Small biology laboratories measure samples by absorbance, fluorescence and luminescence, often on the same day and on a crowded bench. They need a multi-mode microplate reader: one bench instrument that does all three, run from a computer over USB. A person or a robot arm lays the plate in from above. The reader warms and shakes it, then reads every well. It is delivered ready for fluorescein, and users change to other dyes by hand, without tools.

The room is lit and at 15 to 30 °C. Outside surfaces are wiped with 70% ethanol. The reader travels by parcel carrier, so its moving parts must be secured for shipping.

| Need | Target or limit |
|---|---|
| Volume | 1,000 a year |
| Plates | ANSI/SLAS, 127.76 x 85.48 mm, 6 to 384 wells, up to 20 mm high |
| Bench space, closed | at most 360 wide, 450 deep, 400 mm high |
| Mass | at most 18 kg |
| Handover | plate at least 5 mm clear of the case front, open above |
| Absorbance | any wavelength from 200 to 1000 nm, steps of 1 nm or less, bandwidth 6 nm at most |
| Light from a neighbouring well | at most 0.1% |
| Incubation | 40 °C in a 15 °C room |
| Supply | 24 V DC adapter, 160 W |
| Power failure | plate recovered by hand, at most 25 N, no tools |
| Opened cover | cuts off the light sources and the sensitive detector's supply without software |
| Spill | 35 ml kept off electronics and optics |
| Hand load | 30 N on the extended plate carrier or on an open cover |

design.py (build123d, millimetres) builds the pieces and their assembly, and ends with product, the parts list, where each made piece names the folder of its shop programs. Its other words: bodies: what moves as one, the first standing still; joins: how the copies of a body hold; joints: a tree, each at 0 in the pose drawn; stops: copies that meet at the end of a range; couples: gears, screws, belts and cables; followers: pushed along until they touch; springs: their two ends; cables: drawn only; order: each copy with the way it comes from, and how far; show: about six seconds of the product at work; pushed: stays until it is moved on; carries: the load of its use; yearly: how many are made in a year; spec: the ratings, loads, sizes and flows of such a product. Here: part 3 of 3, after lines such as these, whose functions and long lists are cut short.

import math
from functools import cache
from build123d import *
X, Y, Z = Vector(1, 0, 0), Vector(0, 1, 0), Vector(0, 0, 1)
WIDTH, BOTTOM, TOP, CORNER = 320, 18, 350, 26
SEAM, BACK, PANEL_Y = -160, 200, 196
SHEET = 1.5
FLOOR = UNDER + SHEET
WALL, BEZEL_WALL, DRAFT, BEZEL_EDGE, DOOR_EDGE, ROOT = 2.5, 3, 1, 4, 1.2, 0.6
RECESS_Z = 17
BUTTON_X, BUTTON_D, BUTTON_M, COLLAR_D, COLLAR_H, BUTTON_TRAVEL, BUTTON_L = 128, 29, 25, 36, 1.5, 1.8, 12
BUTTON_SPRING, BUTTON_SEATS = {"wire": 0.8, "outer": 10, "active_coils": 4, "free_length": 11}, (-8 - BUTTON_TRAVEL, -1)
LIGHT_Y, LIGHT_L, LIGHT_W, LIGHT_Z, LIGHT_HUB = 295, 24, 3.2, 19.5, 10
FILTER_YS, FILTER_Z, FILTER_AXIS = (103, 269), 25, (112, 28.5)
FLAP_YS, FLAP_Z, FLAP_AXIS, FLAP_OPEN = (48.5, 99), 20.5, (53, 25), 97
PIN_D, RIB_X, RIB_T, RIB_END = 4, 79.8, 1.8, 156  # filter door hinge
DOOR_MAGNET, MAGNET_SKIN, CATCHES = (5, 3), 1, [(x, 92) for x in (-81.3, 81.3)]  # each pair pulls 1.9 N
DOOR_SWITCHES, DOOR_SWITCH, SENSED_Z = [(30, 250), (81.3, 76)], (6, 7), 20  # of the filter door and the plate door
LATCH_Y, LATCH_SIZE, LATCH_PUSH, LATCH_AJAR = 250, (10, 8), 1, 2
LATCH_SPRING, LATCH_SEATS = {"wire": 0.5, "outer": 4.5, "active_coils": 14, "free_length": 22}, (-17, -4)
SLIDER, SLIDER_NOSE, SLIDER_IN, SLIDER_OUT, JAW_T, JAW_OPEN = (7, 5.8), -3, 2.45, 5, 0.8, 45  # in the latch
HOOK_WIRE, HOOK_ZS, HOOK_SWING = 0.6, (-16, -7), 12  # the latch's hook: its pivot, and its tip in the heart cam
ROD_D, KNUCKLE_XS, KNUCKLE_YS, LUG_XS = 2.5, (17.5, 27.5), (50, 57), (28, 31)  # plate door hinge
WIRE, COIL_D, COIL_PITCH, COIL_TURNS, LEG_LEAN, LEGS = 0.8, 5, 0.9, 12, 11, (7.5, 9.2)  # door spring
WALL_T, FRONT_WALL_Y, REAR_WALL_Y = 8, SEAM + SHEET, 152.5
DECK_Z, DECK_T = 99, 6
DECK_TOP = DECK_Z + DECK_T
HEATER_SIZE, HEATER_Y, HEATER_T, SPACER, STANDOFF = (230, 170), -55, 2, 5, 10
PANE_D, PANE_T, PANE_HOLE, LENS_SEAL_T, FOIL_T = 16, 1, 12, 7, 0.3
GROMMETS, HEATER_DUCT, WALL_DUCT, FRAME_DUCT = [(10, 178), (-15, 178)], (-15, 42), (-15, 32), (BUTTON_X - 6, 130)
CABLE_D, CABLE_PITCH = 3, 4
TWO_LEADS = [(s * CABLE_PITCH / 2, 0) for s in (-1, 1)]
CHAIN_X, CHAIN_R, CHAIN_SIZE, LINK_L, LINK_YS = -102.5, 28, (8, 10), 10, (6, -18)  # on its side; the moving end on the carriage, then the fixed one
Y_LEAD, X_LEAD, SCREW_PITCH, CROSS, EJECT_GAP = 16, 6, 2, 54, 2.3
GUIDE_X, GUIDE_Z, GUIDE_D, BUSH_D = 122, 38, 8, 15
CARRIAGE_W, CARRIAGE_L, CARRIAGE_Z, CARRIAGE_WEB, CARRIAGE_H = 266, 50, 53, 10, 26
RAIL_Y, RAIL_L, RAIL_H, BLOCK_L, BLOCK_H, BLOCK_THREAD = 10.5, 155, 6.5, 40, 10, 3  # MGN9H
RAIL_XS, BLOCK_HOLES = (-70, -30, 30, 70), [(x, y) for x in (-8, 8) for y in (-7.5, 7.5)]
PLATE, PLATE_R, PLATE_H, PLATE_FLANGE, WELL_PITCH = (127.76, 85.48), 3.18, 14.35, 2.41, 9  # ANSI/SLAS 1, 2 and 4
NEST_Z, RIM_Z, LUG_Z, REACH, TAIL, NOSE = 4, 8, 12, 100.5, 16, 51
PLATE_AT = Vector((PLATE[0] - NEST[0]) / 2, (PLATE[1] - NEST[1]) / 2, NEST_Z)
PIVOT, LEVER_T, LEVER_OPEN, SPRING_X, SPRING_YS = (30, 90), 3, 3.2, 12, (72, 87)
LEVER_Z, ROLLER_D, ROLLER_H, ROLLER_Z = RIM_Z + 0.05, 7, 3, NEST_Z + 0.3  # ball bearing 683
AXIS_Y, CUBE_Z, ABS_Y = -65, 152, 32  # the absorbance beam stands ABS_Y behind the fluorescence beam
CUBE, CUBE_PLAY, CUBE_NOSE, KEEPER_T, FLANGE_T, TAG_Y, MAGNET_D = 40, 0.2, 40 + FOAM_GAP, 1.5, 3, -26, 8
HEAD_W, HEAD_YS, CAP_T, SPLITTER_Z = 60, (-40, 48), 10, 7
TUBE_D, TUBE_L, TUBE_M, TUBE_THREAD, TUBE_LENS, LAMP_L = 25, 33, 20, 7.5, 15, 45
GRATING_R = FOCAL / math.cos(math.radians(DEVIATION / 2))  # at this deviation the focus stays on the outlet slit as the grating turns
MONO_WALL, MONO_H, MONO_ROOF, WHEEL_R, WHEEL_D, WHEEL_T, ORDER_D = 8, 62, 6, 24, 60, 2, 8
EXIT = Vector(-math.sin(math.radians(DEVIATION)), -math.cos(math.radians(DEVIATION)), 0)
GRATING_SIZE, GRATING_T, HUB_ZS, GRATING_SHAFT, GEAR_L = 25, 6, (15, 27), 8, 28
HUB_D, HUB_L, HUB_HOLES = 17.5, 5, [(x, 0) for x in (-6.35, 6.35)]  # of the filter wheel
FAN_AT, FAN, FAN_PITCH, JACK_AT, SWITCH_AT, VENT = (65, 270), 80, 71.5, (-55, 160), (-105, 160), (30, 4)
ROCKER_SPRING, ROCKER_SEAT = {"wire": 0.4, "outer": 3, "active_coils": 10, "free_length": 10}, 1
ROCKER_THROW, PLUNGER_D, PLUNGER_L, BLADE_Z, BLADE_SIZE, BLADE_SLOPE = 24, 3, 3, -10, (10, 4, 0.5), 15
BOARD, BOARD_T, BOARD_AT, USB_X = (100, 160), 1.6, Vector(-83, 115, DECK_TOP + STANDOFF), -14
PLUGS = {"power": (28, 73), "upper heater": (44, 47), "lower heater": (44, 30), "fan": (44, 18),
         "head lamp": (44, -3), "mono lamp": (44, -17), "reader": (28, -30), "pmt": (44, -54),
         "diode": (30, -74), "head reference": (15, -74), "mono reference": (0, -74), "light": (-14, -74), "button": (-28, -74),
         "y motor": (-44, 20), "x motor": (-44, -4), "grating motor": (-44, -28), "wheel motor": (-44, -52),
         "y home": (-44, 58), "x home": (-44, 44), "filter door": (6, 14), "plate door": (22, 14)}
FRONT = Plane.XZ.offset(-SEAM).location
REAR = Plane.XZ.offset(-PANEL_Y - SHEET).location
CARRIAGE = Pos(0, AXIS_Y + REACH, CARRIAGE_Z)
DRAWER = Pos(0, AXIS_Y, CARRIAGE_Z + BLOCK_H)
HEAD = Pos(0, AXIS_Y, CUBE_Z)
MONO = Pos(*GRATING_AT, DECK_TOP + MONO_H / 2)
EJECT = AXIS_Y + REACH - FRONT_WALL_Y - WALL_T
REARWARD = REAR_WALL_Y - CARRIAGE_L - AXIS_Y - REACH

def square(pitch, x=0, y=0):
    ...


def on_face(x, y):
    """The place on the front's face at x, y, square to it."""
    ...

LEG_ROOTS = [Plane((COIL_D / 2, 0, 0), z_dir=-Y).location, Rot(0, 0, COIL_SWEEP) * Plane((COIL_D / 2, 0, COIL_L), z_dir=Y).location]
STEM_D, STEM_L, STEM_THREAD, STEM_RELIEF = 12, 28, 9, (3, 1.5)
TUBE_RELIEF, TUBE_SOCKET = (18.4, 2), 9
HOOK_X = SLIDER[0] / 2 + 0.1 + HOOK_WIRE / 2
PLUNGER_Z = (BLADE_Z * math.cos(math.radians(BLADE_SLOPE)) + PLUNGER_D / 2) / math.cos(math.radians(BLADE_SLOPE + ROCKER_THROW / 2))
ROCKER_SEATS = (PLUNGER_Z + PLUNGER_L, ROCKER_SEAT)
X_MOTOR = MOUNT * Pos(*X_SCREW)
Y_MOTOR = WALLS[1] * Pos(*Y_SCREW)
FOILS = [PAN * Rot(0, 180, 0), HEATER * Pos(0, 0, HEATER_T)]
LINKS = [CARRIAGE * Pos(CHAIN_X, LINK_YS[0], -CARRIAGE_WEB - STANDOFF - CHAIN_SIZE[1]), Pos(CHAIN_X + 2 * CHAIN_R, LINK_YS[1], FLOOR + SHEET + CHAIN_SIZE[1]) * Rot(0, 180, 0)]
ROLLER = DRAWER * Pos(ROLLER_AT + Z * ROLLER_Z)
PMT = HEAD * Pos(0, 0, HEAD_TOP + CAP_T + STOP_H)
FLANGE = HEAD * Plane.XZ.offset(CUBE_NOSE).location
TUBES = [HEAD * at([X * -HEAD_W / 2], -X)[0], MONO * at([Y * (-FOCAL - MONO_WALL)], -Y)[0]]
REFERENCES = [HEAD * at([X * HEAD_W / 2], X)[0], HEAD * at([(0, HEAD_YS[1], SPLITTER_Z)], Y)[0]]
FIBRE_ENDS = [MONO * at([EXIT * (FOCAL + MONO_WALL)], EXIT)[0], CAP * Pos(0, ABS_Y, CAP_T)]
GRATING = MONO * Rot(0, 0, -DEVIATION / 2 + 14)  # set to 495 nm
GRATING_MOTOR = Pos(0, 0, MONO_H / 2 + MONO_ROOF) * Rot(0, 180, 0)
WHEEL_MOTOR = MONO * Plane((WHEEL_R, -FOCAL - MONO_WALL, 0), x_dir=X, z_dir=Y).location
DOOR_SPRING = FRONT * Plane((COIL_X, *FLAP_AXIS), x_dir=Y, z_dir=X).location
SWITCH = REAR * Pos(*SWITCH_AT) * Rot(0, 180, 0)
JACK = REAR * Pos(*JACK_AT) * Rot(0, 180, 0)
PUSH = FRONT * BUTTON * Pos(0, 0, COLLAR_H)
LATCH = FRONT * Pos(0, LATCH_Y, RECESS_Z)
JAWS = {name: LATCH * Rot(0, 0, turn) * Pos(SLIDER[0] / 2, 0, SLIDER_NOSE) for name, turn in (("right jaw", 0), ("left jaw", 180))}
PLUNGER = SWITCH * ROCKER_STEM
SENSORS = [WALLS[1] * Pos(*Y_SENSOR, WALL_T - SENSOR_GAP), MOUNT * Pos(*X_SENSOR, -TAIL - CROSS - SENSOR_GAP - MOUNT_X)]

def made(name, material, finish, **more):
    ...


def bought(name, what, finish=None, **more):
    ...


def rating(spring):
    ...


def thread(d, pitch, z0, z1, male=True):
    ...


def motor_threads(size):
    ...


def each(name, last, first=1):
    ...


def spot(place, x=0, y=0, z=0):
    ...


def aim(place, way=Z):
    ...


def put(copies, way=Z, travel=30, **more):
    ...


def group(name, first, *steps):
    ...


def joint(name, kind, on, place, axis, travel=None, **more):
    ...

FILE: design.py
def sprung(copy, place, seats, *bodies):
    return {"copy": copy, **{end: [body, spot(place, z=z)] for end, body, z in zip(("from", "to"), bodies, seats)}}


def cable(place, way, *via, carried=(), d=CABLE_D, finish="black rubber"):
    """Leaves a part at place, along way as the part lies, and runs through (point, direction): first those that the carriage carries."""
    route = [("carriage" if carried else "frame", spot(place), aim(place, way)), *[("carriage", *v) for v in carried], *[("frame", *v) for v in via]]
    return {"d": d, "finish": finish, "through": [[body, list(p), list(w)] for body, p, w in route]}


def lead(plug, place, way, *via, **more):
    """A cable of several cores that ends in its plug on the board."""
    end = BOARD_AT + Vector(*PLUGS[plug], BOARD_T + 7)
    return cable(place, way, *via, (end + Z * 20, -Z), (end, -Z), **more)


def through(grommet, k):
    """Lead k of four rises through the deck."""
    x, y = square(CABLE_PITCH, *GROMMETS[grommet])[k]
    return ((x, y, DECK_Z - 2.5), Z), ((x, y, DECK_TOP + 25), Z)


def ducted(k):
    """Lead k of four on the chamber's floor passes under the carriage and through the rear wall."""
    x, z = square(CABLE_PITCH, *WALL_DUCT)[k]
    return [((x, y, z), Y) for y in (40, REAR_WALL_Y - 3, REAR_WALL_Y + WALL_T + 3)]


def looped(z):
    """The chain's loop in the tray, to its fixed end."""
    x, y = CHAIN_X + CHAIN_R, REAR_WALL_Y - 2 - CHAIN_SIZE[0] / 2 - CHAIN_R - REARWARD / 2
    return ((x - CHAIN_R, y, z), Y), ((x, y + CHAIN_R, z), X), ((x + CHAIN_R, y, z), -Y), ((x + CHAIN_R, LINK_YS[1] + LINK_L, z), -Y)


def chained(plug, place, way, k, *via):
    """Lead k of the carriage's two goes down its notch, through the chain and back to the rear wall."""
    z, x, y = CHAIN_Z + 3.4 * (k - 0.5), CHAIN_X + 2 * CHAIN_R, LINK_YS[1]
    carried = [*via, (spot(CARRIAGE, CHAIN_X - 1.7 + 3.4 * k, 2.5, -5), -Z), ((CHAIN_X, spot(LINKS[0])[1], z), Y)]
    return lead(plug, place, way, *looped(z), ((x, y, z), -Y), ((x + 10, y - 12, z), X), ((x + 20, y, z), Y), *ducted(k), *through(0, k), ((-80, 140 + 10 * k, 175), -X), carried=carried)


def fronted(k):
    """Lead k of two passes through the front frame."""
    return [((FRAME_DUCT[0] + TWO_LEADS[k][0], y, FRAME_DUCT[1]), Y) for y in (SEAM - 3, SEAM + 10)]


def act(name, moved, travel, grip, place, by, curve, hold="Tub-1"):
    return {"act": name, "joint": moved, "from": travel[0], "to": travel[1], "grip": grip, "at": place, "hold": hold, "by": by, "curve": curve, "source": "worked"}


ALLOY, SHEET_ALLOY, PLASTIC, STEEL = "aluminium 6061-T6", "aluminium 5052-H32", "PC-ABS", "stainless steel 304"
BLACK, WHITE, BLUE = "black anodised aluminium", "#e4e0db plastic", "#143c8c plastic"
BUTTON_UNIT = "stainless push button 25 mm, short body, 24 V 1 A, 5 N, " + rating(BUTTON_SPRING)
LATCH_UNIT = "push-push latch with strike, 8 N, " + rating(LATCH_SPRING)
SWITCH_UNIT = "rocker switch 24 V 10 A, 4 N, " + rating(ROCKER_SPRING)
GUIDE_UNIT = "miniature linear guide MGN9H 155"
Y_UNIT, X_UNIT = "stepper motor NEMA 17, 0.8 A 4 W, with lead screw Tr8x16", "stepper motor NEMA 11, 0.6 A 3 W, with lead screw Tr6x6"

# The gear has no backlash and errs by 1.5 minutes: 0.64 nm to the full step, true to 0.9 nm
GRATING_UNIT = "stepper gear motor NEMA 17, 0.4 A 2 W, with strain-wave gear 100:1 and index sensor"
WHEEL_UNIT = "stepper motor NEMA 8, 0.3 A 1 W, with index sensor"
GLASS = {"material": "quartz glass"}
Y_TURN, X_TURN = 360 / Y_LEAD, 360 / X_LEAD  # degrees of each lead screw to the millimetre
OUT = {"drawer motor": -EJECT * Y_TURN}
LOOMS = [((20, 12, z), (-1, 0.5, 0)) for z in range(200, 224, 4)]  # over the optics, toward the board
CUBE_PULL, PLATE_LIFT, CHAIN_Z = 62, 20, FLOOR + SHEET + CHAIN_SIZE[1] / 2 + 0.2
TUBE_THREADS = thread(TUBE_M, 1, -TUBE_RELIEF[1], -TUBE_THREAD) + thread(TUBE_M, 1, TUBE_L, TUBE_L - TUBE_SOCKET, False)
BRAKES = [["Stay brake-1", "Door stay-1"], ["Stay brake-2", "Door stay-2"]]
ORDER_FILTERS = ["Order filter-1", "Red filter-1", "UV filter-1"]
PILLAR_THREADS = thread(3, 0.5, 0, -5) + thread(3, 0.5, STANDOFF, 3, False)

product = {
    "name": "Multi-mode microplate reader",
    "yearly": 1000,
    "pieces": {
        **made("Hood", SHEET_ALLOY, "#364c94 paint"),
        **made("Tub", "steel DC01", "black paint"),
        **made("Front frame", "galvanised steel DX51D", "zinc steel"),
        **made("Rear panel", "steel DC01", "#e4e0db paint"),
        **made("Brace", "galvanised steel DX51D", "zinc steel"),
        **made("Cable tray", STEEL, "stainless steel"),
        **made("Transport lock", STEEL, "stainless steel"),
        **made("Door stay", STEEL, "stainless steel"),
        **made("Stay brake", "rubber EPDM", "black rubber"),
        **made("Bezel", PLASTIC, WHITE),
        **made("Surround", PLASTIC, BLUE),
        **made("Filter door", PLASTIC, WHITE),
        **made("Plate door", PLASTIC, WHITE),
        **made("Door liner", PLASTIC, "black plastic"),
        **made("Light pipe", "PC", "#19c850 plastic"),
        **made("Door spring", "stainless spring steel 301", "stainless steel"),
        **made("Clamp spring", STEEL, "stainless steel"),
        **made("Clamp lever", STEEL, "stainless steel"),
        **made("Slit", STEEL, "stainless steel"),
        **made("Keeper", "stainless steel 430", "stainless steel"),
        **{k: v for name in ("Slot", "Side", "Door", "Cube", "Port", "Lens") for k, v in made(name + " seal", "foam", "black foam").items()},
        **made("Controller board", "FR4", "green plastic"),
        **made("Cube stem", ALLOY, BLACK, threads=thread(4, 0.7, -STEM_RELIEF[1], -STEM_THREAD)),
        **made("Lens tube", ALLOY, BLACK, threads=TUBE_THREADS),
        **made("Slit tube", ALLOY, BLACK, threads=TUBE_THREADS),
        **{k: v for name in ("Hinge bar", "Front wall", "Rear wall", "Deck", "Heated plate", "Heated pan", "Carriage", "Motor mount", "Drawer", "Read head", "Head cap", "Cube",
                             "Field stop", "Cube flange", "Monochromator housing", "Grating mount", "Filter wheel") for k, v in made(name, ALLOY, BLACK).items()},
        **bought("Microplate", "96-well SBS microplate", "clear", material="PS", prop=True),
        **bought("Hinge rod", f"ground rod {ROD_D} h8 x {2 * LUG_XS[1]}", "stainless steel", material=STEEL),
        **bought("Door pin", f"ISO2338 {PIN_D}x12"),
        **bought("Stop pin", "ISO2338 3x16"),
        **bought("Dowel", "ISO2338 3x10"),
        **bought("Roller pin", "ISO2338 3x8"),
        **bought("Stay pin", "ISO2338 2x10"),
        **bought("Slit pin", "ISO2338 2x10"),
        **bought("Roller", "BEARING 683"),
        **bought("Roller race", "BEARING 683"),
        **bought("Door magnet", "MAGNET {}x{}".format(*DOOR_MAGNET)),
        **bought("Door switch", "Hall switch 6 x 7 with lead, 16 mT, 24 V NPN", "black plastic", grams=1),
        **bought("Chain end", "end link with tie comb of a cable chain 8 x 10, R 28", "black plastic", material="PA6"),
        **bought("Wheel hub", "mounting hub for a 4 mm shaft, M3 holes", "aluminium", material=ALLOY,
                 threads=[{"male": False, "d": 3, "pitch": 0.5, "from": a, "to": b} for a, b in [([x, y, HUB_L], [x, y, 0]) for x, y in HUB_HOLES] + [([0, HUB_D / 2, HUB_L / 2], [0, 2, HUB_L / 2])]]),
        **bought("Door latch", LATCH_UNIT, "black plastic", material="acetal (POM)"),
        **bought("Latch slider", LATCH_UNIT, "black plastic", material="acetal (POM)"),
        **bought("Latch jaw", LATCH_UNIT, "black plastic", material="acetal (POM)"),
        **bought("Latch spring", LATCH_UNIT, "steel", material="spring steel"),
        **bought("Latch hook", LATCH_UNIT, "stainless steel", material="stainless spring steel 301"),
        **bought("Latch strike", LATCH_UNIT, "zinc steel", threads=thread(2.9, -1.1, 0, 7)),  # sold with the latch, and leaves it with the door
        **bought("Status LED", "red and green LED 5 mm, 20 mA", "#19c850 plastic"),
        **bought("Button switch", BUTTON_UNIT, "stainless steel", grams=25, threads=thread(BUTTON_M, 1, 0, -BUTTON_L)),
        **bought("Button", BUTTON_UNIT, "stainless steel", grams=5),
        **bought("Button spring", BUTTON_UNIT, "steel", material="spring steel"),
        **bought("Button nut", "panel nut M25x1", "stainless steel", threads=thread(BUTTON_M, 1, 0, 3, False)),
        **bought("Power switch", SWITCH_UNIT, "black plastic"),
        **bought("Rocker", SWITCH_UNIT, "black plastic"),
        **bought("Rocker plunger", SWITCH_UNIT, "white plastic", material="PA6"),
        **bought("Rocker spring", SWITCH_UNIT, "steel", material="spring steel"),
        **bought("Contact blade", SWITCH_UNIT, "brass", material="brass C260"),  # silver plated
        **bought("Power socket", "JACK 5.5x2.1"),
        **bought("Socket nut", "ISO4035 M8x1"),
        **bought("Fan", "fan 80 x 25, 24 V 2 W", "black plastic", grams=80),
        **bought("Foot", "rubber foot 38 x 19.5 with steel washer", "black rubber", material="rubber"),
        **bought("Grommet", "slit cable grommet 16 x 6, four holes of 3", "black rubber", material="rubber"),
        **bought("Wall grommet", "slit cable grommet 16 x 8, four holes of 3", "black rubber", material="rubber"),
        **bought("Heater grommet", "slit cable grommet 16 x 6, two holes of 3", "black rubber", material="rubber"),
        **bought("Frame grommet", "slit cable grommet 12 x 1.5, two holes of 3", "black rubber", material="rubber"),
        **bought("Foil heater", "self-adhesive foil heater 24 V 30 W with thermistor and 60 C thermal cut-out", "#b4641e plastic", material="polyimide", grams=12),
        **bought("Spacer", "nylon spacer 7 x 3.2 x 5", "white plastic", material="PA6"),
        **bought("Standoff", f"STANDOFF M3x{STANDOFF}"),
        **bought("Pillar", "hexagon pillar M3 x 10, male and female", "brass", threads=PILLAR_THREADS),
        **bought("Chain pillar", "hexagon pillar M3 x 10, male and female, thread lock", "brass", threads=PILLAR_THREADS),
        **bought("Floor nut", "CLINCH M4"),
        **bought("Diode nut", "CLINCH M3"),
        **bought("Panel nut", "CLINCH M3"),
        **bought("Tray nut", "CLINCH M3"),
        **bought("Stowing nut", "CLINCH M3"),
        **bought("Brace nut", "CLINCH M4"),
        **bought("Brace stud", "STUD M4x10"),
        **bought("Stud nut", "ISO4032 M4"),
        **bought("Guide rod", "hardened and ground stainless shaft 8 h6 x 318", "stainless steel", material="stainless steel 420"),
        **bought("Long bearing", "stainless linear ball bushing LM8LUU", "stainless steel", grams=30),
        **bought("Short bearing", "stainless linear ball bushing LM8UU", "stainless steel", grams=16),
        **bought("Rail", GUIDE_UNIT, "steel", material="stainless steel 420"),
        **bought("Rail block", GUIDE_UNIT, "steel", grams=26, threads=[{"male": False, "d": 3, "pitch": 0.5, "from": [x, y, BLOCK_H], "to": [x, y, BLOCK_H - BLOCK_THREAD]} for x, y in BLOCK_HOLES]),
        **bought("Drawer motor", Y_UNIT, "blackened steel", grams=200, threads=motor_threads(17)),
        **bought("Drawer lead screw", Y_UNIT, "stainless steel", material=STEEL, threads=thread(8, SCREW_PITCH, 3, 285)),
        **bought("Cross motor", X_UNIT, "blackened steel", grams=100, threads=motor_threads(11)),
        **bought("Cross lead screw", X_UNIT, "stainless steel", material=STEEL, threads=thread(6, SCREW_PITCH, 3, 165)),
        **bought("Drawer nut", "flange nut for lead screw Tr8x16", "black plastic", material="acetal (POM)", threads=thread(8, SCREW_PITCH, 3.5, -11.5, False)),
        **bought("Cross nut", "flange nut for lead screw Tr6x6", "black plastic", material="acetal (POM)", threads=thread(6, SCREW_PITCH, 3.5, -11.5, False)),
        **bought("Grating motor", GRATING_UNIT, "blackened steel", grams=380, threads=motor_threads(17)),
        **bought("Grating shaft", GRATING_UNIT, "steel"),
        **bought("Wheel motor", WHEEL_UNIT, "blackened steel", grams=50, threads=motor_threads(8)),
        **bought("Wheel shaft", WHEEL_UNIT, "steel"),
        **bought("Home sensor", "inductive sensor M5x0.5, 1 mm on all metals, 24 V NPN", "stainless steel", threads=thread(5, 0.5, 0, -30)),
        **bought("Sensor nut", "ISO4035 M5x0.5"),
        **bought("Pivot screw", "shoulder screw 4 x 3.2, M3, thread lock", "stainless steel", threads=thread(3, 0.5, 0, -4)),
        **bought("Flash lamp", "xenon flash lamp module 24 V 5 W, nose M20x1, arc 29 behind it", "aluminium", grams=110, threads=thread(TUBE_M, 1, 0, -7)),
        **bought("Photomultiplier", "cooled photomultiplier module with gated integrator and photon discriminator, 24 V 6 W", "black paint", grams=300),
        **bought("Photodiode", "silicon photodiode module with gated integrator, 5 V 10 mA", "black paint", grams=12),
        **bought("Reference diode", "photodiode module M8x1 with gated integrator, 5 V 10 mA", "black paint", grams=10, threads=thread(8, 1, 0, -7)),
        **bought("Tag reader", "NFC read head M12x1, 5 V 50 mA", "black plastic", threads=thread(12, 1, 0, -9)),
        **bought("Tag", "NFC tag for metal, 10 mm", "white plastic"),
        **bought("Fibre end", "end with swivel nut M8x1 of a 1 mm bundle of 0.1 mm quartz fibres, bend radius 30, the outlet with a collimator", "stainless steel", threads=thread(8, 1, 0, -7)),
        **bought("Magnet", f"MAGNET {MAGNET_D}x3"),
        **bought("Lens", "plano-convex silica lens 18 mm, f 35", "clear", **GLASS),
        **bought("Beam lens", "plano-convex silica lens 12 mm, f 35", "clear", **GLASS),
        **bought("Slit lens", "plano-convex silica lens 12 mm, f 20", "clear", **GLASS),
        **bought("Pane", f"silica window {PANE_D} x {PANE_T}", "clear", **GLASS),
        **bought("Beam splitter", "beam splitter cube 10 mm, 90:10", "clear", **GLASS),
        # The fitted cube is for fluorescein. Other dyes take cubes with other glasses, luminescence one without mirror and band-passes
        **bought("Excitation filter", "band-pass filter 485 nm, 18 mm", "#3c78dc plastic", **GLASS),
        **bought("Emission filter", "band-pass filter 535 nm, 18 mm", "#50b450 plastic", **GLASS),
        **bought("Dichroic mirror", "dichroic mirror 508 nm, 22 x 20 x 1", "clear", **GLASS),
        **bought("UV filter", "band-pass glass 240 to 395 nm, 8 x 2", "#46285a plastic", **GLASS),  # 240 to 380 nm; below that the open window
        **bought("Order filter", "long-pass glass 360 nm, 8 x 2", "clear", **GLASS),  # 380 to 650 nm
        **bought("Red filter", "long-pass glass 610 nm, 8 x 2", "#b42814 plastic", **GLASS),  # 650 to 1000 nm
        **bought("Grating", f"toroidal holographic grating 25 x 25, R {GRATING_R:.0f} and 62, 800 lines a mm", "chrome", **GLASS),
        **{name + " screw": {"bought": size} for size, names in {
            "ISO7380 M3x6": ("Hinge", "Diode", "Board", "Panel", "Lock"), "ISO7380 M3x6 thread lock": ("Chain", "Wheel"), "ISO7380 M3x8": ("Tray",),
            "ISO7380 M3x10": ("Grating motor",), "ISO7380 M3x12": ("Heater", "Optics"), "ISO7380 M3x16": ("Pan",),
            "ISO7380 M4x8": ("Frame", "Hood", "Wall", "Brace"), "ISO7380 M4x10": ("Foot",), "ISO7380 M4x12": ("Deck",),
            "ISO4762 M2x10": ("Wheel motor",), "ISO4762 M3x8": ("Flange",), "ISO4762 M3x16": ("Cap",), "ISO4762 M3x45": ("Photomultiplier",),
            "ISO4762 M2.5x12 thread lock": ("Cross motor",), "ISO4762 M3x8 thread lock": ("Drawer motor", "Nut", "Rail", "Drawer"),
            "ISO4762 M3x16 thread lock": ("Mount",), "ISO4026 M3x6 thread lock": ("Hub",), "ISO4026 M4x6 thread lock": ("Rod",),
            "TAPPING 2.9x9.5": ("Surround", "Bezel"), "TAPPING 4.8x13": ("Fan",)}.items() for name in names},
    },
    "bodies": {
        "frame": ["Tub-1"],
        "carriage": ["Carriage-1", "Long bearing-1", "Short bearing-1", "Drawer nut-1", *each("Nut screw", 2), "Rail-1", *each("Rail screw", 4), *each("Stop pin", 2),
                     "Motor mount-1", *each("Mount screw", 2), "Cross motor-1", *each("Cross motor screw", 4), "Home sensor-2", "Sensor nut-2",
                     *each("Dowel", 2), "Chain end-1", *each("Chain pillar", 2), *each("Chain screw", 2)],
        "drawer": ["Drawer-1", "Rail block-1", *each("Drawer screw", 4), "Cross nut-1", *each("Nut screw", 4, 3), "Pivot screw-1", *each("Dowel", 4, 3)],
        "drawer motor": ["Drawer lead screw-1"],
        "cross motor": ["Cross lead screw-1"],
        "clamp": ["Clamp lever-1", "Roller pin-1", "Roller race-1"],
        "roller": ["Roller-1"],
        "plate": ["Microplate-1"],
        "plate door": ["Plate door-1", "Door liner-1", *each("Door magnet", 5, 3)],
        "filter door": ["Filter door-1", "Latch strike-1", *each("Door pin", 2), *each("Door stay", 2), *each("Stay pin", 4), "Door magnet-6"],
        "cube": ["Cube-1", "Cube flange-1", "Cube seal-1", "Cube stem-1", *each("Flange screw", 2), "Keeper-1", "Excitation filter-1", "Emission filter-1", "Dichroic mirror-1", "Tag-1"],
        "grating": ["Grating shaft-1", "Grating mount-1", "Hub screw-1", "Grating-1"],
        "wheel": ["Wheel shaft-1", "Filter wheel-1", "Wheel hub-1", "Hub screw-2", *each("Wheel screw", 2), *ORDER_FILTERS],
        "button": ["Button-1"],
        "rocker": ["Rocker-1"],
        "rocker plunger": ["Rocker plunger-1"],
        "latch slider": ["Latch slider-1"],
        "latch hook": ["Latch hook-1"],
        "right jaw": ["Latch jaw-1"],
        "left jaw": ["Latch jaw-2"],
    },
    "joins": [[copy, host, how] for how, host, copies in [
        ("press", "Tub-1", each("Floor nut", 8) + each("Diode nut", 2) + each("Panel nut", 2) + each("Tray nut", 3) + each("Standoff", 4) + each("Brace stud", 4)),
        ("press", "Brace-1", ["Brace nut-2", "Brace nut-3"]),
        ("press", "Brace-2", ["Brace nut-1", "Brace nut-4"]),
        ("press", "Rear panel-1", each("Stowing nut", 3)),
        ("press", "Carriage-1", each("Dowel", 2)),
        ("press", "Drawer-1", each("Dowel", 4, 3)),
        ("press", "Roller pin-1", ["Clamp lever-1", "Roller race-1"]),
        ("snap", "Surround-1", ["Door latch-1"]),
        ("snap", "Rear panel-1", ["Power switch-1"]),
        ("snap", "Deck-1", [*each("Grommet", 2), "Heater grommet-1"]),
        ("snap", "Rear wall-1", ["Wall grommet-1"]),
        ("snap", "Front frame-1", ["Frame grommet-1"]),
        ("glue", "Carriage-1", ["Long bearing-1", "Short bearing-1", *each("Stop pin", 2)]),  # retaining compound
        ("glue", "Hinge bar-1", ["Hinge rod-1"]),  # retaining compound
        ("glue", "Filter door-1", [*each("Door pin", 2), *each("Door stay", 2), *each("Stay pin", 4), "Door magnet-6"]),  # epoxy; on the door pins from inside, once they are in
        ("glue", "Door liner-1", each("Door magnet", 5, 3)),
        ("glue", "Tub-1", each("Side seal", 2)),
        ("glue", "Front wall-1", ["Slot seal-1"]),
        ("glue", "Surround-1", ["Light pipe-1", "Door seal-1", *each("Stay brake", 2), *each("Door magnet", 2), *each("Door switch", 2)]),
        ("glue", "Light pipe-1", ["Status LED-1"]),
        ("glue", "Plate door-1", ["Door liner-1"]),
        ("glue", "Heated pan-1", ["Foil heater-1", "Pane-1"]),  # the panes in silicone
        ("glue", "Heated plate-1", ["Foil heater-2", *each("Pane", 3, 2)]),
        ("glue", "Foil heater-2", ["Lens seal-1"]),
        ("glue", "Cube flange-1", ["Cube seal-1"]),
        ("glue", "Read head-1", ["Lens-1", "Beam lens-1", "Beam splitter-1", "Magnet-1"]),
        ("glue", "Head cap-1", ["Lens-2", "Port seal-1"]),
        ("glue", "Lens tube-1", ["Lens-3"]),
        ("glue", "Slit tube-1", ["Slit lens-1", "Lens-4"]),
        ("glue", "Cube-1", ["Keeper-1", "Excitation filter-1", "Emission filter-1", "Dichroic mirror-1", "Tag-1"]),
        ("glue", "Monochromator housing-1", each("Slit", 2) + each("Slit pin", 4)),
        ("glue", "Grating mount-1", ["Grating-1"]),
        ("glue", "Filter wheel-1", ORDER_FILTERS),
    ] for copy in copies],
    "joints": [
        # The drawer is centred before it runs out; to either side the carriage has only the reading range
        joint("drawer motor", "hinge", "frame", spot(Y_MOTOR), -Y, [-EJECT * Y_TURN, REARWARD * Y_TURN]),
        joint("carriage", "slide", "frame", [GUIDE_X, AXIS_Y + REACH + CARRIAGE_L / 2, GUIDE_Z], Y, [-EJECT, REARWARD]),
        joint("cross motor", "hinge", "carriage", spot(X_MOTOR), -X, [-CROSS * X_TURN, CROSS * X_TURN]),
        joint("drawer", "slide", "carriage", spot(CARRIAGE, 0, RAIL_Y, RAIL_H), X, [-CROSS, CROSS]),
        joint("clamp", "hinge", "drawer", spot(DRAWER, *PIVOT, LEVER_Z + LEVER_T / 2), Z, [0, LEVER_OPEN]),
        joint("roller", "hinge", "clamp", spot(ROLLER, z=ROLLER_H / 2), Z),
        joint("plate", "slide", "drawer", spot(DRAWER, *PLATE_AT), Z, [0, PLATE_LIFT], comes_out=True, after=OUT, holds_by="hand"),
        joint("plate door", "hinge", "frame", spot(FRONT, 0, *FLAP_AXIS), X, [0, FLAP_OPEN]),
        # The latch holds the door shut, and springs it ajar after a push; the brakes hold it where it is left; open, it hangs on its stays
        joint("filter door", "hinge", "frame", spot(FRONT, 0, *FILTER_AXIS), X, [-LATCH_PUSH, 90], holds_by=["Latch jaw-1", "Latch strike-1"]),
        joint("latch slider", "slide", "frame", spot(LATCH, z=SLIDER_NOSE), aim(LATCH), [-SLIDER_IN, SLIDER_OUT]),
        joint("latch hook", "hinge", "frame", spot(LATCH, HOOK_X, 0, HOOK_ZS[0]), X, [-HOOK_SWING, HOOK_SWING]),
        *[joint(name, "hinge", "latch slider", spot(p), aim(p, Y), [0, JAW_OPEN]) for name, p in JAWS.items()],
        joint("cube", "slide", "frame", spot(HEAD), -Y, [0, CUBE_PULL], comes_out=True, after={"filter door": 90}, holds_by=["Magnet-1", "Keeper-1"]),
        joint("grating", "hinge", "frame", spot(MONO, z=MONO_H / 2), Z),
        joint("wheel", "hinge", "frame", spot(WHEEL_MOTOR), Y),
        joint("button", "slide", "frame", spot(PUSH), aim(PUSH, -Z), [0, BUTTON_TRAVEL]),
        joint("rocker", "hinge", "frame", spot(SWITCH), aim(SWITCH, Y), [0, ROCKER_THROW], holds_by=["Rocker plunger-1", "Contact blade-1"]),  # 0 is on
        joint("rocker plunger", "slide", "rocker", spot(PLUNGER, z=PLUNGER_Z), aim(PLUNGER), [-0.5, 1]),
    ],
    "couples": [
        {"follows": "carriage", "drive": "drawer motor", "ratio": 1 / Y_TURN, "starts": Y_LEAD // SCREW_PITCH, "between": ["Drawer nut-1", "Drawer lead screw-1"]},
        {"follows": "drawer", "drive": "cross motor", "ratio": 1 / X_TURN, "starts": X_LEAD // SCREW_PITCH, "between": ["Cross nut-1", "Cross lead screw-1"]},
    ],
    "followers": [
        {"joint": "plate door", "between": ["Door liner-1", "Drawer-1"], "toward": -1},
        {"joint": "clamp", "between": ["Clamp lever-1", "Front wall-1"], "toward": -1},
        {"joint": "rocker plunger", "between": ["Rocker plunger-1", "Contact blade-1"], "toward": -1},
        {"joint": "latch slider", "between": ["Latch slider-1", "Latch strike-1"], "toward": 1},
        {"joint": "latch hook", "between": ["Latch hook-1", "Latch slider-1"], "pushed": True},
        *[{"joint": name, "between": [copy, "Door latch-1"], "toward": 1} for name, copy in zip(JAWS, each("Latch jaw", 2))],
    ],
    "stops": [
        {"joint": "carriage", "at": -EJECT, "between": ["Carriage-1", "Front wall-1"]},
        {"joint": "carriage", "at": REARWARD, "between": ["Carriage-1", "Rear wall-1"]},
        {"joint": "drawer", "at": -CROSS, "between": ["Rail block-1", "Stop pin-1"]},
        {"joint": "drawer", "at": CROSS, "between": ["Rail block-1", "Stop pin-2"]},
        {"joint": "filter door", "at": 90, "between": ["Door stay-1", "Surround-1"]},
        {"joint": "plate door", "at": 0, "between": ["Door liner-1", "Surround-1"]},
        {"joint": "plate door", "at": FLAP_OPEN, "between": ["Plate door-1", "Surround-1"]},
        {"joint": "cube", "at": 0, "between": ["Keeper-1", "Read head-1"]},
        {"joint": "plate", "at": 0, "between": ["Microplate-1", "Drawer-1"]},
        {"joint": "latch slider", "at": -SLIDER_IN, "between": ["Latch slider-1", "Door latch-1"]},
        {"joint": "latch slider", "at": SLIDER_OUT, "between": ["Latch slider-1", "Latch hook-1"]},
        *[{"joint": "button", "at": end, "between": ["Button-1", "Button switch-1"]} for end in (0, BUTTON_TRAVEL)],
        *[{"joint": "rocker", "at": end, "between": ["Rocker-1", "Power switch-1"]} for end in (0, ROCKER_THROW)],
    ],
    "springs": [
        {"copy": "Clamp spring-1", "from": ["drawer", spot(DRAWER, SPRING_X, SPRING_YS[0], LEVER_Z + LEVER_T / 2)],
         "to": ["clamp", spot(DRAWER, SPRING_X, SPRING_YS[1], LEVER_Z + LEVER_T / 2)]},
        {"copy": "Door spring-1", "from": ["frame", spot(DOOR_SPRING * LEG_ROOTS[0], z=LEGS[0])], "to": ["plate door", spot(DOOR_SPRING * LEG_ROOTS[1], z=LEGS[1])]},
        sprung("Latch spring-1", LATCH, LATCH_SEATS, "frame", "latch slider"),
        sprung("Button spring-1", PUSH, BUTTON_SEATS, "frame", "button"),
        sprung("Rocker spring-1", PLUNGER, ROCKER_SEATS, "rocker plunger", "rocker"),
    ],
    "cables": [
        cable(JACK * Pos(2, 0, -13), -Z, (spot(SWITCH, -3.5, 0, -19), Y), d=2, finish="red rubber"),
        lead("power", SWITCH * Pos(3.5, 0, -19), -Z, ((-85, 160, 152), X), d=2, finish="red rubber"),
        lead("power", JACK * Pos(-2, 0, -13), -Z, ((-50, 172, 152), -Z), d=2),
        lead("y motor", Y_MOTOR * Pos(-21, 0, -28), -X, *through(1, 3), ((-80, 160, 165), -X)),
        lead("y home", SENSORS[0] * Pos(0, 0, -30), -Z, ((-40, 190, 62), X + Z), *through(1, 1), ((-80, 170, 145), -X)),
        chained("x motor", X_MOTOR * Pos(-14, -8, -16), -X, 0),
        chained("x home", SENSORS[1] * Pos(0, 0, -30), -Z, 1),
        {"d": CHAIN_SIZE[0], "finish": "black plastic",
         "through": [["carriage", spot(LINKS[0], 0, LINK_L, CHAIN_SIZE[1] / 2), list(Y)], *[["frame", list(p), list(w)] for p, w in looped(CHAIN_Z)]]},
        *[lead("upper heater", FOILS[1] * Pos(x - 5, 15, 2), Y, ((x - 8, HEATER_Y + HEATER_SIZE[1] / 2 + 1, DECK_Z - 3), Y),
               *[((HEATER_DUCT[0] + x, HEATER_DUCT[1], z), Z) for z in (DECK_Z - 2.5, DECK_TOP + 12)], ((x - 28, 100, 165), Y))
          for x, _ in TWO_LEADS],  # element and thermistor
        lead("lower heater", FOILS[0] * Pos(0, 15, 2), Y, *ducted(3), *through(1, 2)),
        lead("diode", Pos(-5, AXIS_Y + ABS_Y + 11, FLOOR + 5), Y, *ducted(2), *through(1, 0), ((-50, 110, 170), -Y)),
        lead("grating motor", MONO * GRATING_MOTOR * Pos(21, 0, -28 - GEAR_L), X, ((-70, 100, 200), -X)),
        lead("wheel motor", WHEEL_MOTOR * Pos(0, -10, -22), -Y, LOOMS[0]),
        lead("head lamp", TUBES[0] * Pos(0, 0, TUBE_L + LAMP_L), Z, ((-125, -30, 170), Y), ((-60, 80, 175), X + Y)),
        lead("mono lamp", TUBES[1] * Pos(0, 0, TUBE_L + LAMP_L), Z, ((72, -62, 170), Z), LOOMS[1]),
        lead("head reference", REFERENCES[0] * Pos(0, 0, 18), Z, ((58, -60, 180), Z), LOOMS[2]),
        lead("reader", HEAD * Pos(HEAD_W / 2 + 20, TAG_Y), X, ((62, -82, 185), Z), LOOMS[3]),
        lead("mono reference", REFERENCES[1] * Pos(0, 0, 18), Z, ((-45, 22, 165), -X)),
        lead("pmt", PMT * Pos(0, 0, 75), Z, ((20, -30, 315), Y), ((0, 40, 250), -Z)),
        lead("fan", REAR * Pos(FAN_AT[0] - FAN / 2, FAN_AT[1] - 25, 15), -X),
        lead("light", FRONT * Pos(0, LIGHT_Y, LIGHT_Z - LIGHT_HUB - 1), -Z, ((-10, -130, LIGHT_Y), Y), ((-75, -20, 250), Y - Z), d=2.5),
        lead("button", PUSH * Pos(0, 0, -BUTTON_L - 5), Y, *fronted(1), LOOMS[4]),
        lead("plate door", FRONT * Pos(*DOOR_SWITCHES[1], RECESS_Z - WALL - DOOR_SWITCH[1]), X, (spot(FRONT, 105, 105, 7), Z), *fronted(0), LOOMS[5]),
        lead("filter door", FRONT * Pos(*DOOR_SWITCHES[0], RECESS_Z - WALL - DOOR_SWITCH[1]), -Z, ((45, -100, 250), Y), ((10, 20, 235), Y - X)),
        cable(FIBRE_ENDS[0] * Pos(0, 0, 22), Z, ((-80, 63, 181), Z), ((-80, 63, 220), Z), ((-40, 15, 282), (5, -6, 0)), (spot(FIBRE_ENDS[1], z=38), -Z), (spot(FIBRE_ENDS[1], z=22), -Z), d=4, finish="stainless steel"),  # light guide
    ],
    "order": [
        {"put": ["Tub-1"]},
        put(each("Floor nut", 8)), put(each("Diode nut", 2) + each("Tray nut", 3) + each("Standoff", 4), -Z), put(each("Panel nut", 2), -Y),
        put(each("Side seal", 1) + each("Brace stud", 2), X), put(each("Side seal", 2, 2) + each("Brace stud", 4, 3), -X),
        put(each("Foot", 4), -Z), put(each("Foot screw", 4), -Z),
        put(["Photodiode-1", "Cable tray-1", *each("Spacer", 4)]), put("Chain end-2"), put(each("Diode screw", 2) + each("Tray screw", 3)),
        group("lower heater", "Heated pan-1", put("Foil heater-1", -Z), put("Pane-1")),
        put("@lower heater", Z, 100), put(each("Pan screw", 4)),
        group("drawer", "Drawer-1", put("Cross nut-1", X), put(each("Nut screw", 4, 3), X), put(each("Dowel", 4, 3), -Z)),
        group("cross drive", "Motor mount-1",
              put("Home sensor-2", -X, 35), put("Sensor nut-2", -X), put(["Cross motor-1", "Cross lead screw-1"], -X, 170), put(each("Cross motor screw", 4), X)),
        group("drawer drive", "Rear wall-1",
              put(["Home sensor-1", "Wall grommet-1"], Y), put("Sensor nut-1", Y), put(["Drawer motor-1", "Drawer lead screw-1"], Y, 290), put(each("Drawer motor screw", 4), -Y)),
        group("clamp", "Clamp lever-1", put("Clamp spring-1", -Y), put("Roller pin-1", -Z), put(["Roller race-1", "Roller-1"], -Z)),
        group("stage", "Carriage-1",
              put(["Long bearing-1", "Short bearing-1"], -Y, 50), put("Drawer nut-1", Y), put(each("Nut screw", 2), Y),
              put(each("Dowel", 2)), put(["Rail-1", "Rail block-1"]), put(each("Rail screw", 4) + each("Stop pin", 2)),
              put("@drawer"), put(each("Drawer screw", 4)), put("@clamp"), put("Pivot screw-1"),
              put("@cross drive", -X, 170), put(each("Mount screw", 2), -Z),
              put(each("Chain pillar", 2), -Z), put("Chain end-1", -Z), put(each("Chain screw", 2), -Z),
              put("@drawer drive", Y, 220), put(each("Guide rod", 2), Y, 320), put(each("Rod screw", 1), -X), put(each("Rod screw", 2, 2), X), put("Front wall-1", -Y)),
        put("@stage", Z, 100), put(each("Wall screw", 4), -Z),
        put("Microplate-1"),
        group("lamp 1", "Lens tube-1", put("Lens-3", -X), put("Flash lamp-1", -X)),
        group("lamp 2", "Slit tube-1", put("Slit lens-1", -Y), put("Lens-4", -Y), put("Flash lamp-2", -Y)),
        group("cap", "Head cap-1", put("Lens-2"), put("Port seal-1", -Z)),
        group("head", "Read head-1",
              put(["Lens-1", "Beam lens-1"], -Z), put("Beam splitter-1"), put("Magnet-1", -Y, 70),
              put("@cap"), put(each("Cap screw", 4)), put("Field stop-1"), put("Photomultiplier-1"), put(each("Photomultiplier screw", 2), Z, 120),
              put(["Reference diode-1", "Tag reader-1"], X), put("Reference diode-2", Y), put("@lamp 1", -X)),
        group("grating", "Grating mount-1", put("Grating-1", -Z)),
        group("wheel", "Filter wheel-1", put(ORDER_FILTERS, Y), put("Wheel hub-1", -Y), put(each("Wheel screw", 2), Y)),
        group("monochromator", "Monochromator housing-1",
              put(each("Slit", 2), -Z, 50), put(each("Slit pin", 2), -Y), put(each("Slit pin", 4, 3), EXIT),
              put(["Grating motor-1", "Grating shaft-1"]), put(each("Grating motor screw", 4), -Z, 70),
              put(["Wheel motor-1", "Wheel shaft-1"], -Y), put(each("Wheel motor screw", 4), Y, 15),
              {"put": ["@wheel"], "path": [[0, 10, 0], [0, 0, -70]]}, put("Hub screw-2", -Z, 40), put("@grating", -Z, 65), put("Hub screw-1", aim(GRATING, Y), 10),
              put("@lamp 2", -Y)),
        group("upper heater", "Heated plate-1", put("Foil heater-2"), put(each("Pane", 3, 2)), put("Lens seal-1")),
        group("deck", "Deck-1",
              put([*each("Grommet", 2), "Heater grommet-1"]), put("@head"), put("@monochromator"), put(each("Optics screw", 8), -Z), put("Fibre end-1", EXIT), put("Fibre end-2"),
              put(each("Spacer", 8, 5), -Z), put("@upper heater", -Z), put(each("Heater screw", 4), -Z), put(each("Pillar", 6))),
        put("@deck"), put(each("Deck screw", 4)), {"put": ["Controller board-1"], "path": [[0, 0, 3], [-60, 0, 0]]}, put(each("Board screw", 6)),
        group("left brace", "Brace-1", put("Brace nut-2", Y), put("Brace nut-3", -Y)),
        group("right brace", "Brace-2", put("Brace nut-1", Y), put("Brace nut-4", -Y)),
        put("@left brace", -X), put(each("Stud nut", 2), -X), put("@right brace", X), put(each("Stud nut", 4, 3), X),
        group("cube", "Cube-1",
              put("Dichroic mirror-1", Y), put("Keeper-1", Y), put("Excitation filter-1", -X), put("Emission filter-1"), put("Tag-1", X),
              put("Cube seal-1", -Y), put("Cube flange-1", -Y), put([*each("Flange screw", 2), "Cube stem-1"], -Y)),  # the stem with thread lock
        put("@cube", -Y, 70),
        group("rear", "Rear panel-1",
              put(["Fan-1", *each("Stowing nut", 3)], -Y), put([*each("Fan screw", 4), "Power socket-1", "Transport lock-1"], Y), put(each("Lock screw", 3), Y),
              put("Socket nut-1", -Y), put(["Power switch-1", "Rocker-1", "Rocker plunger-1", "Rocker spring-1", "Contact blade-1"], Y)),
        put("@rear", Y), put(each("Panel screw", 4) + each("Brace screw", 4, 3), Y),
        put(["Front frame-1", "Slot seal-1"], -Y), put([*each("Frame screw", 4), *each("Brace screw", 2), "Frame grommet-1"], -Y),
        group("plate door", "Hinge bar-1", put("Door spring-1", -Y), put("Door liner-1", Z), put("Hinge rod-1", X, 75), put(each("Door magnet", 5, 3), -Y), put("Plate door-1", -Y)),
        group("filter door", "Filter door-1", put(["Latch strike-1", "Door magnet-6", *each("Door stay", 2)], Y), put(each("Stay pin", 2), -X), put(each("Stay pin", 4, 3), X)),
        group("light", "Light pipe-1", put("Status LED-1", Y)),
        group("surround", "Surround-1",
              put("@light", Y), put(each("Door magnet", 2) + each("Door switch", 2), Y), put(["Door latch-1", "Latch slider-1", "Latch spring-1", "Latch hook-1", *each("Latch jaw", 2), "Door seal-1"], -Y),
              put("@plate door", -Y), put(each("Hinge screw", 2), Y),
              put("@filter door", -Y, 45, turn={"at": spot(FRONT, 0, *FILTER_AXIS), "axis": list(X), "angle": 70}),
              put("Door pin-1", -X), put("Door pin-2", X), put(each("Stay brake", 2), Z)),
        group("front", "Bezel-1",
              put(["Button switch-1", "Button-1", "Button spring-1"], aim(PUSH)), put("Button nut-1", aim(PUSH, -Z)), put("@surround", Y, 45), put(each("Surround screw", 6), Y)),
        put("@front", -Y, 70), put(each("Bezel screw", 4), Y),
        put("Hood-1", Y, 370), put(each("Hood screw", 4), -Z),
    ],
    "show": [
        {"light": True, "seconds": 0.3},
        {"move": {"button": BUTTON_TRAVEL}, "seconds": 0.2}, {"move": {"button": 0}, "seconds": 0.2},
        {"move": OUT, "seconds": 1.8}, {"move": {"drawer motor": 0}, "seconds": 1.5},
        {"move": {"cross motor": 49.5 * X_TURN, "drawer motor": 31.5 * Y_TURN, "grating": 12, "wheel": 90}, "seconds": 0.5},
        {"move": {"cross motor": 0, "drawer motor": 0}, "seconds": 0.5},
        {"move": {"filter door": -LATCH_PUSH}, "seconds": 0.3}, {"move": {"filter door": LATCH_AJAR}, "seconds": 0.2},
        {"move": {"filter door": 90}, "seconds": 0.8}, {"move": {"cube": 60}, "seconds": 0.7},
    ],
    "carries": [{"on": ["Drawer-1"], "newtons": 3}],

    "spec": {
        "size": [WIDTH, 400, TOP], "grams": 15000, "volts": 24, "watts": 160,  # the most that the adapter gives; the loads add up to 90
        "hot": {name: 52 for name in each("Foil heater", 2)},
        "loads": [{"joint": "filter door", "newtons": 30}, {"joint": "plate door", "newtons": 30}, {"on": "Drawer-1", "newtons": 30, "way": [0, 0, -1], "at": spot(DRAWER, 65, -40, RIM_Z)}],
        "mates": [["Drawer-1", "SBS nest"], ["Microplate-1", "SBS plate"], ["Microplate-1", "wells 96"]],
        "wetted": ["Microplate-1"], "meets": ["water"], "range_c": [15, 45],
        # The drawer motor runs at 70 % of its current, and stalls at 35 N on a finger
        "work": [{"drive": "drawer motor", "by": "motor", "out": "carriage", "travel": EJECT + REARWARD, "newtons": 15, "rated": 140},
                 {"drive": "cross motor", "by": "motor", "out": "drawer", "travel": 2 * CROSS, "newtons": 5, "rated": 60}],
        "acts": [
            act("switch on", "rocker", (ROCKER_THROW, 0), "Rocker-1", spot(SWITCH, -6, 0, 2.6), ["Rocker spring-1", ["Rocker plunger-1", "Contact blade-1"]],
                [[ROCKER_THROW, 4], [15, 3.5], [10.5, 0], [9, -0.8], [0, -1.5]]),
            act("push the filter door to unlatch it", "filter door", (0, -LATCH_PUSH), "Filter door-1", spot(FRONT * on_face(0, LATCH_Y)),
                ["Latch spring-1", ["Latch slider-1", "Latch strike-1"], *BRAKES], [[0, 8.4], [-LATCH_PUSH, 10]]),
            act("lower the filter door", "filter door", (0, 90), "Filter door-1", spot(FRONT, 0, FILTER_YS[1], FILTER_Z + 6), ["Latch spring-1", *BRAKES],
                [[0, -3.5], [LATCH_AJAR, -0.6], [LATCH_AJAR + 0.2, 1.9], [30, 1.7], [60, 1.5], [90, 1.4]]),
            act("pull out the filter cube", "cube", (0, CUBE_PULL), "Cube stem-1", spot(FLANGE, z=FLANGE_T + STEM_L - 8), ["Magnet-1", ["Cube-1", "Read head-1"]],
                [[0, 11], [1, 6], [3, 2.2], [8, 1.4], [CUBE_PULL, 0.7]]),
            act("key press", "button", (0, BUTTON_TRAVEL), "Button-1", spot(PUSH, z=2), ["Button spring-1"], [[0, 2.9], [BUTTON_TRAVEL, 5.2]]),
            act("plate in nest", "plate", (0, PLATE_LIFT), "Microplate-1", spot(DRAWER * Pos(PLATE_AT), 0, 0, PLATE_H - 4), [], [[0, 1], [PLATE_LIFT, 1]], "Drawer-1"),
        ],
    },
}
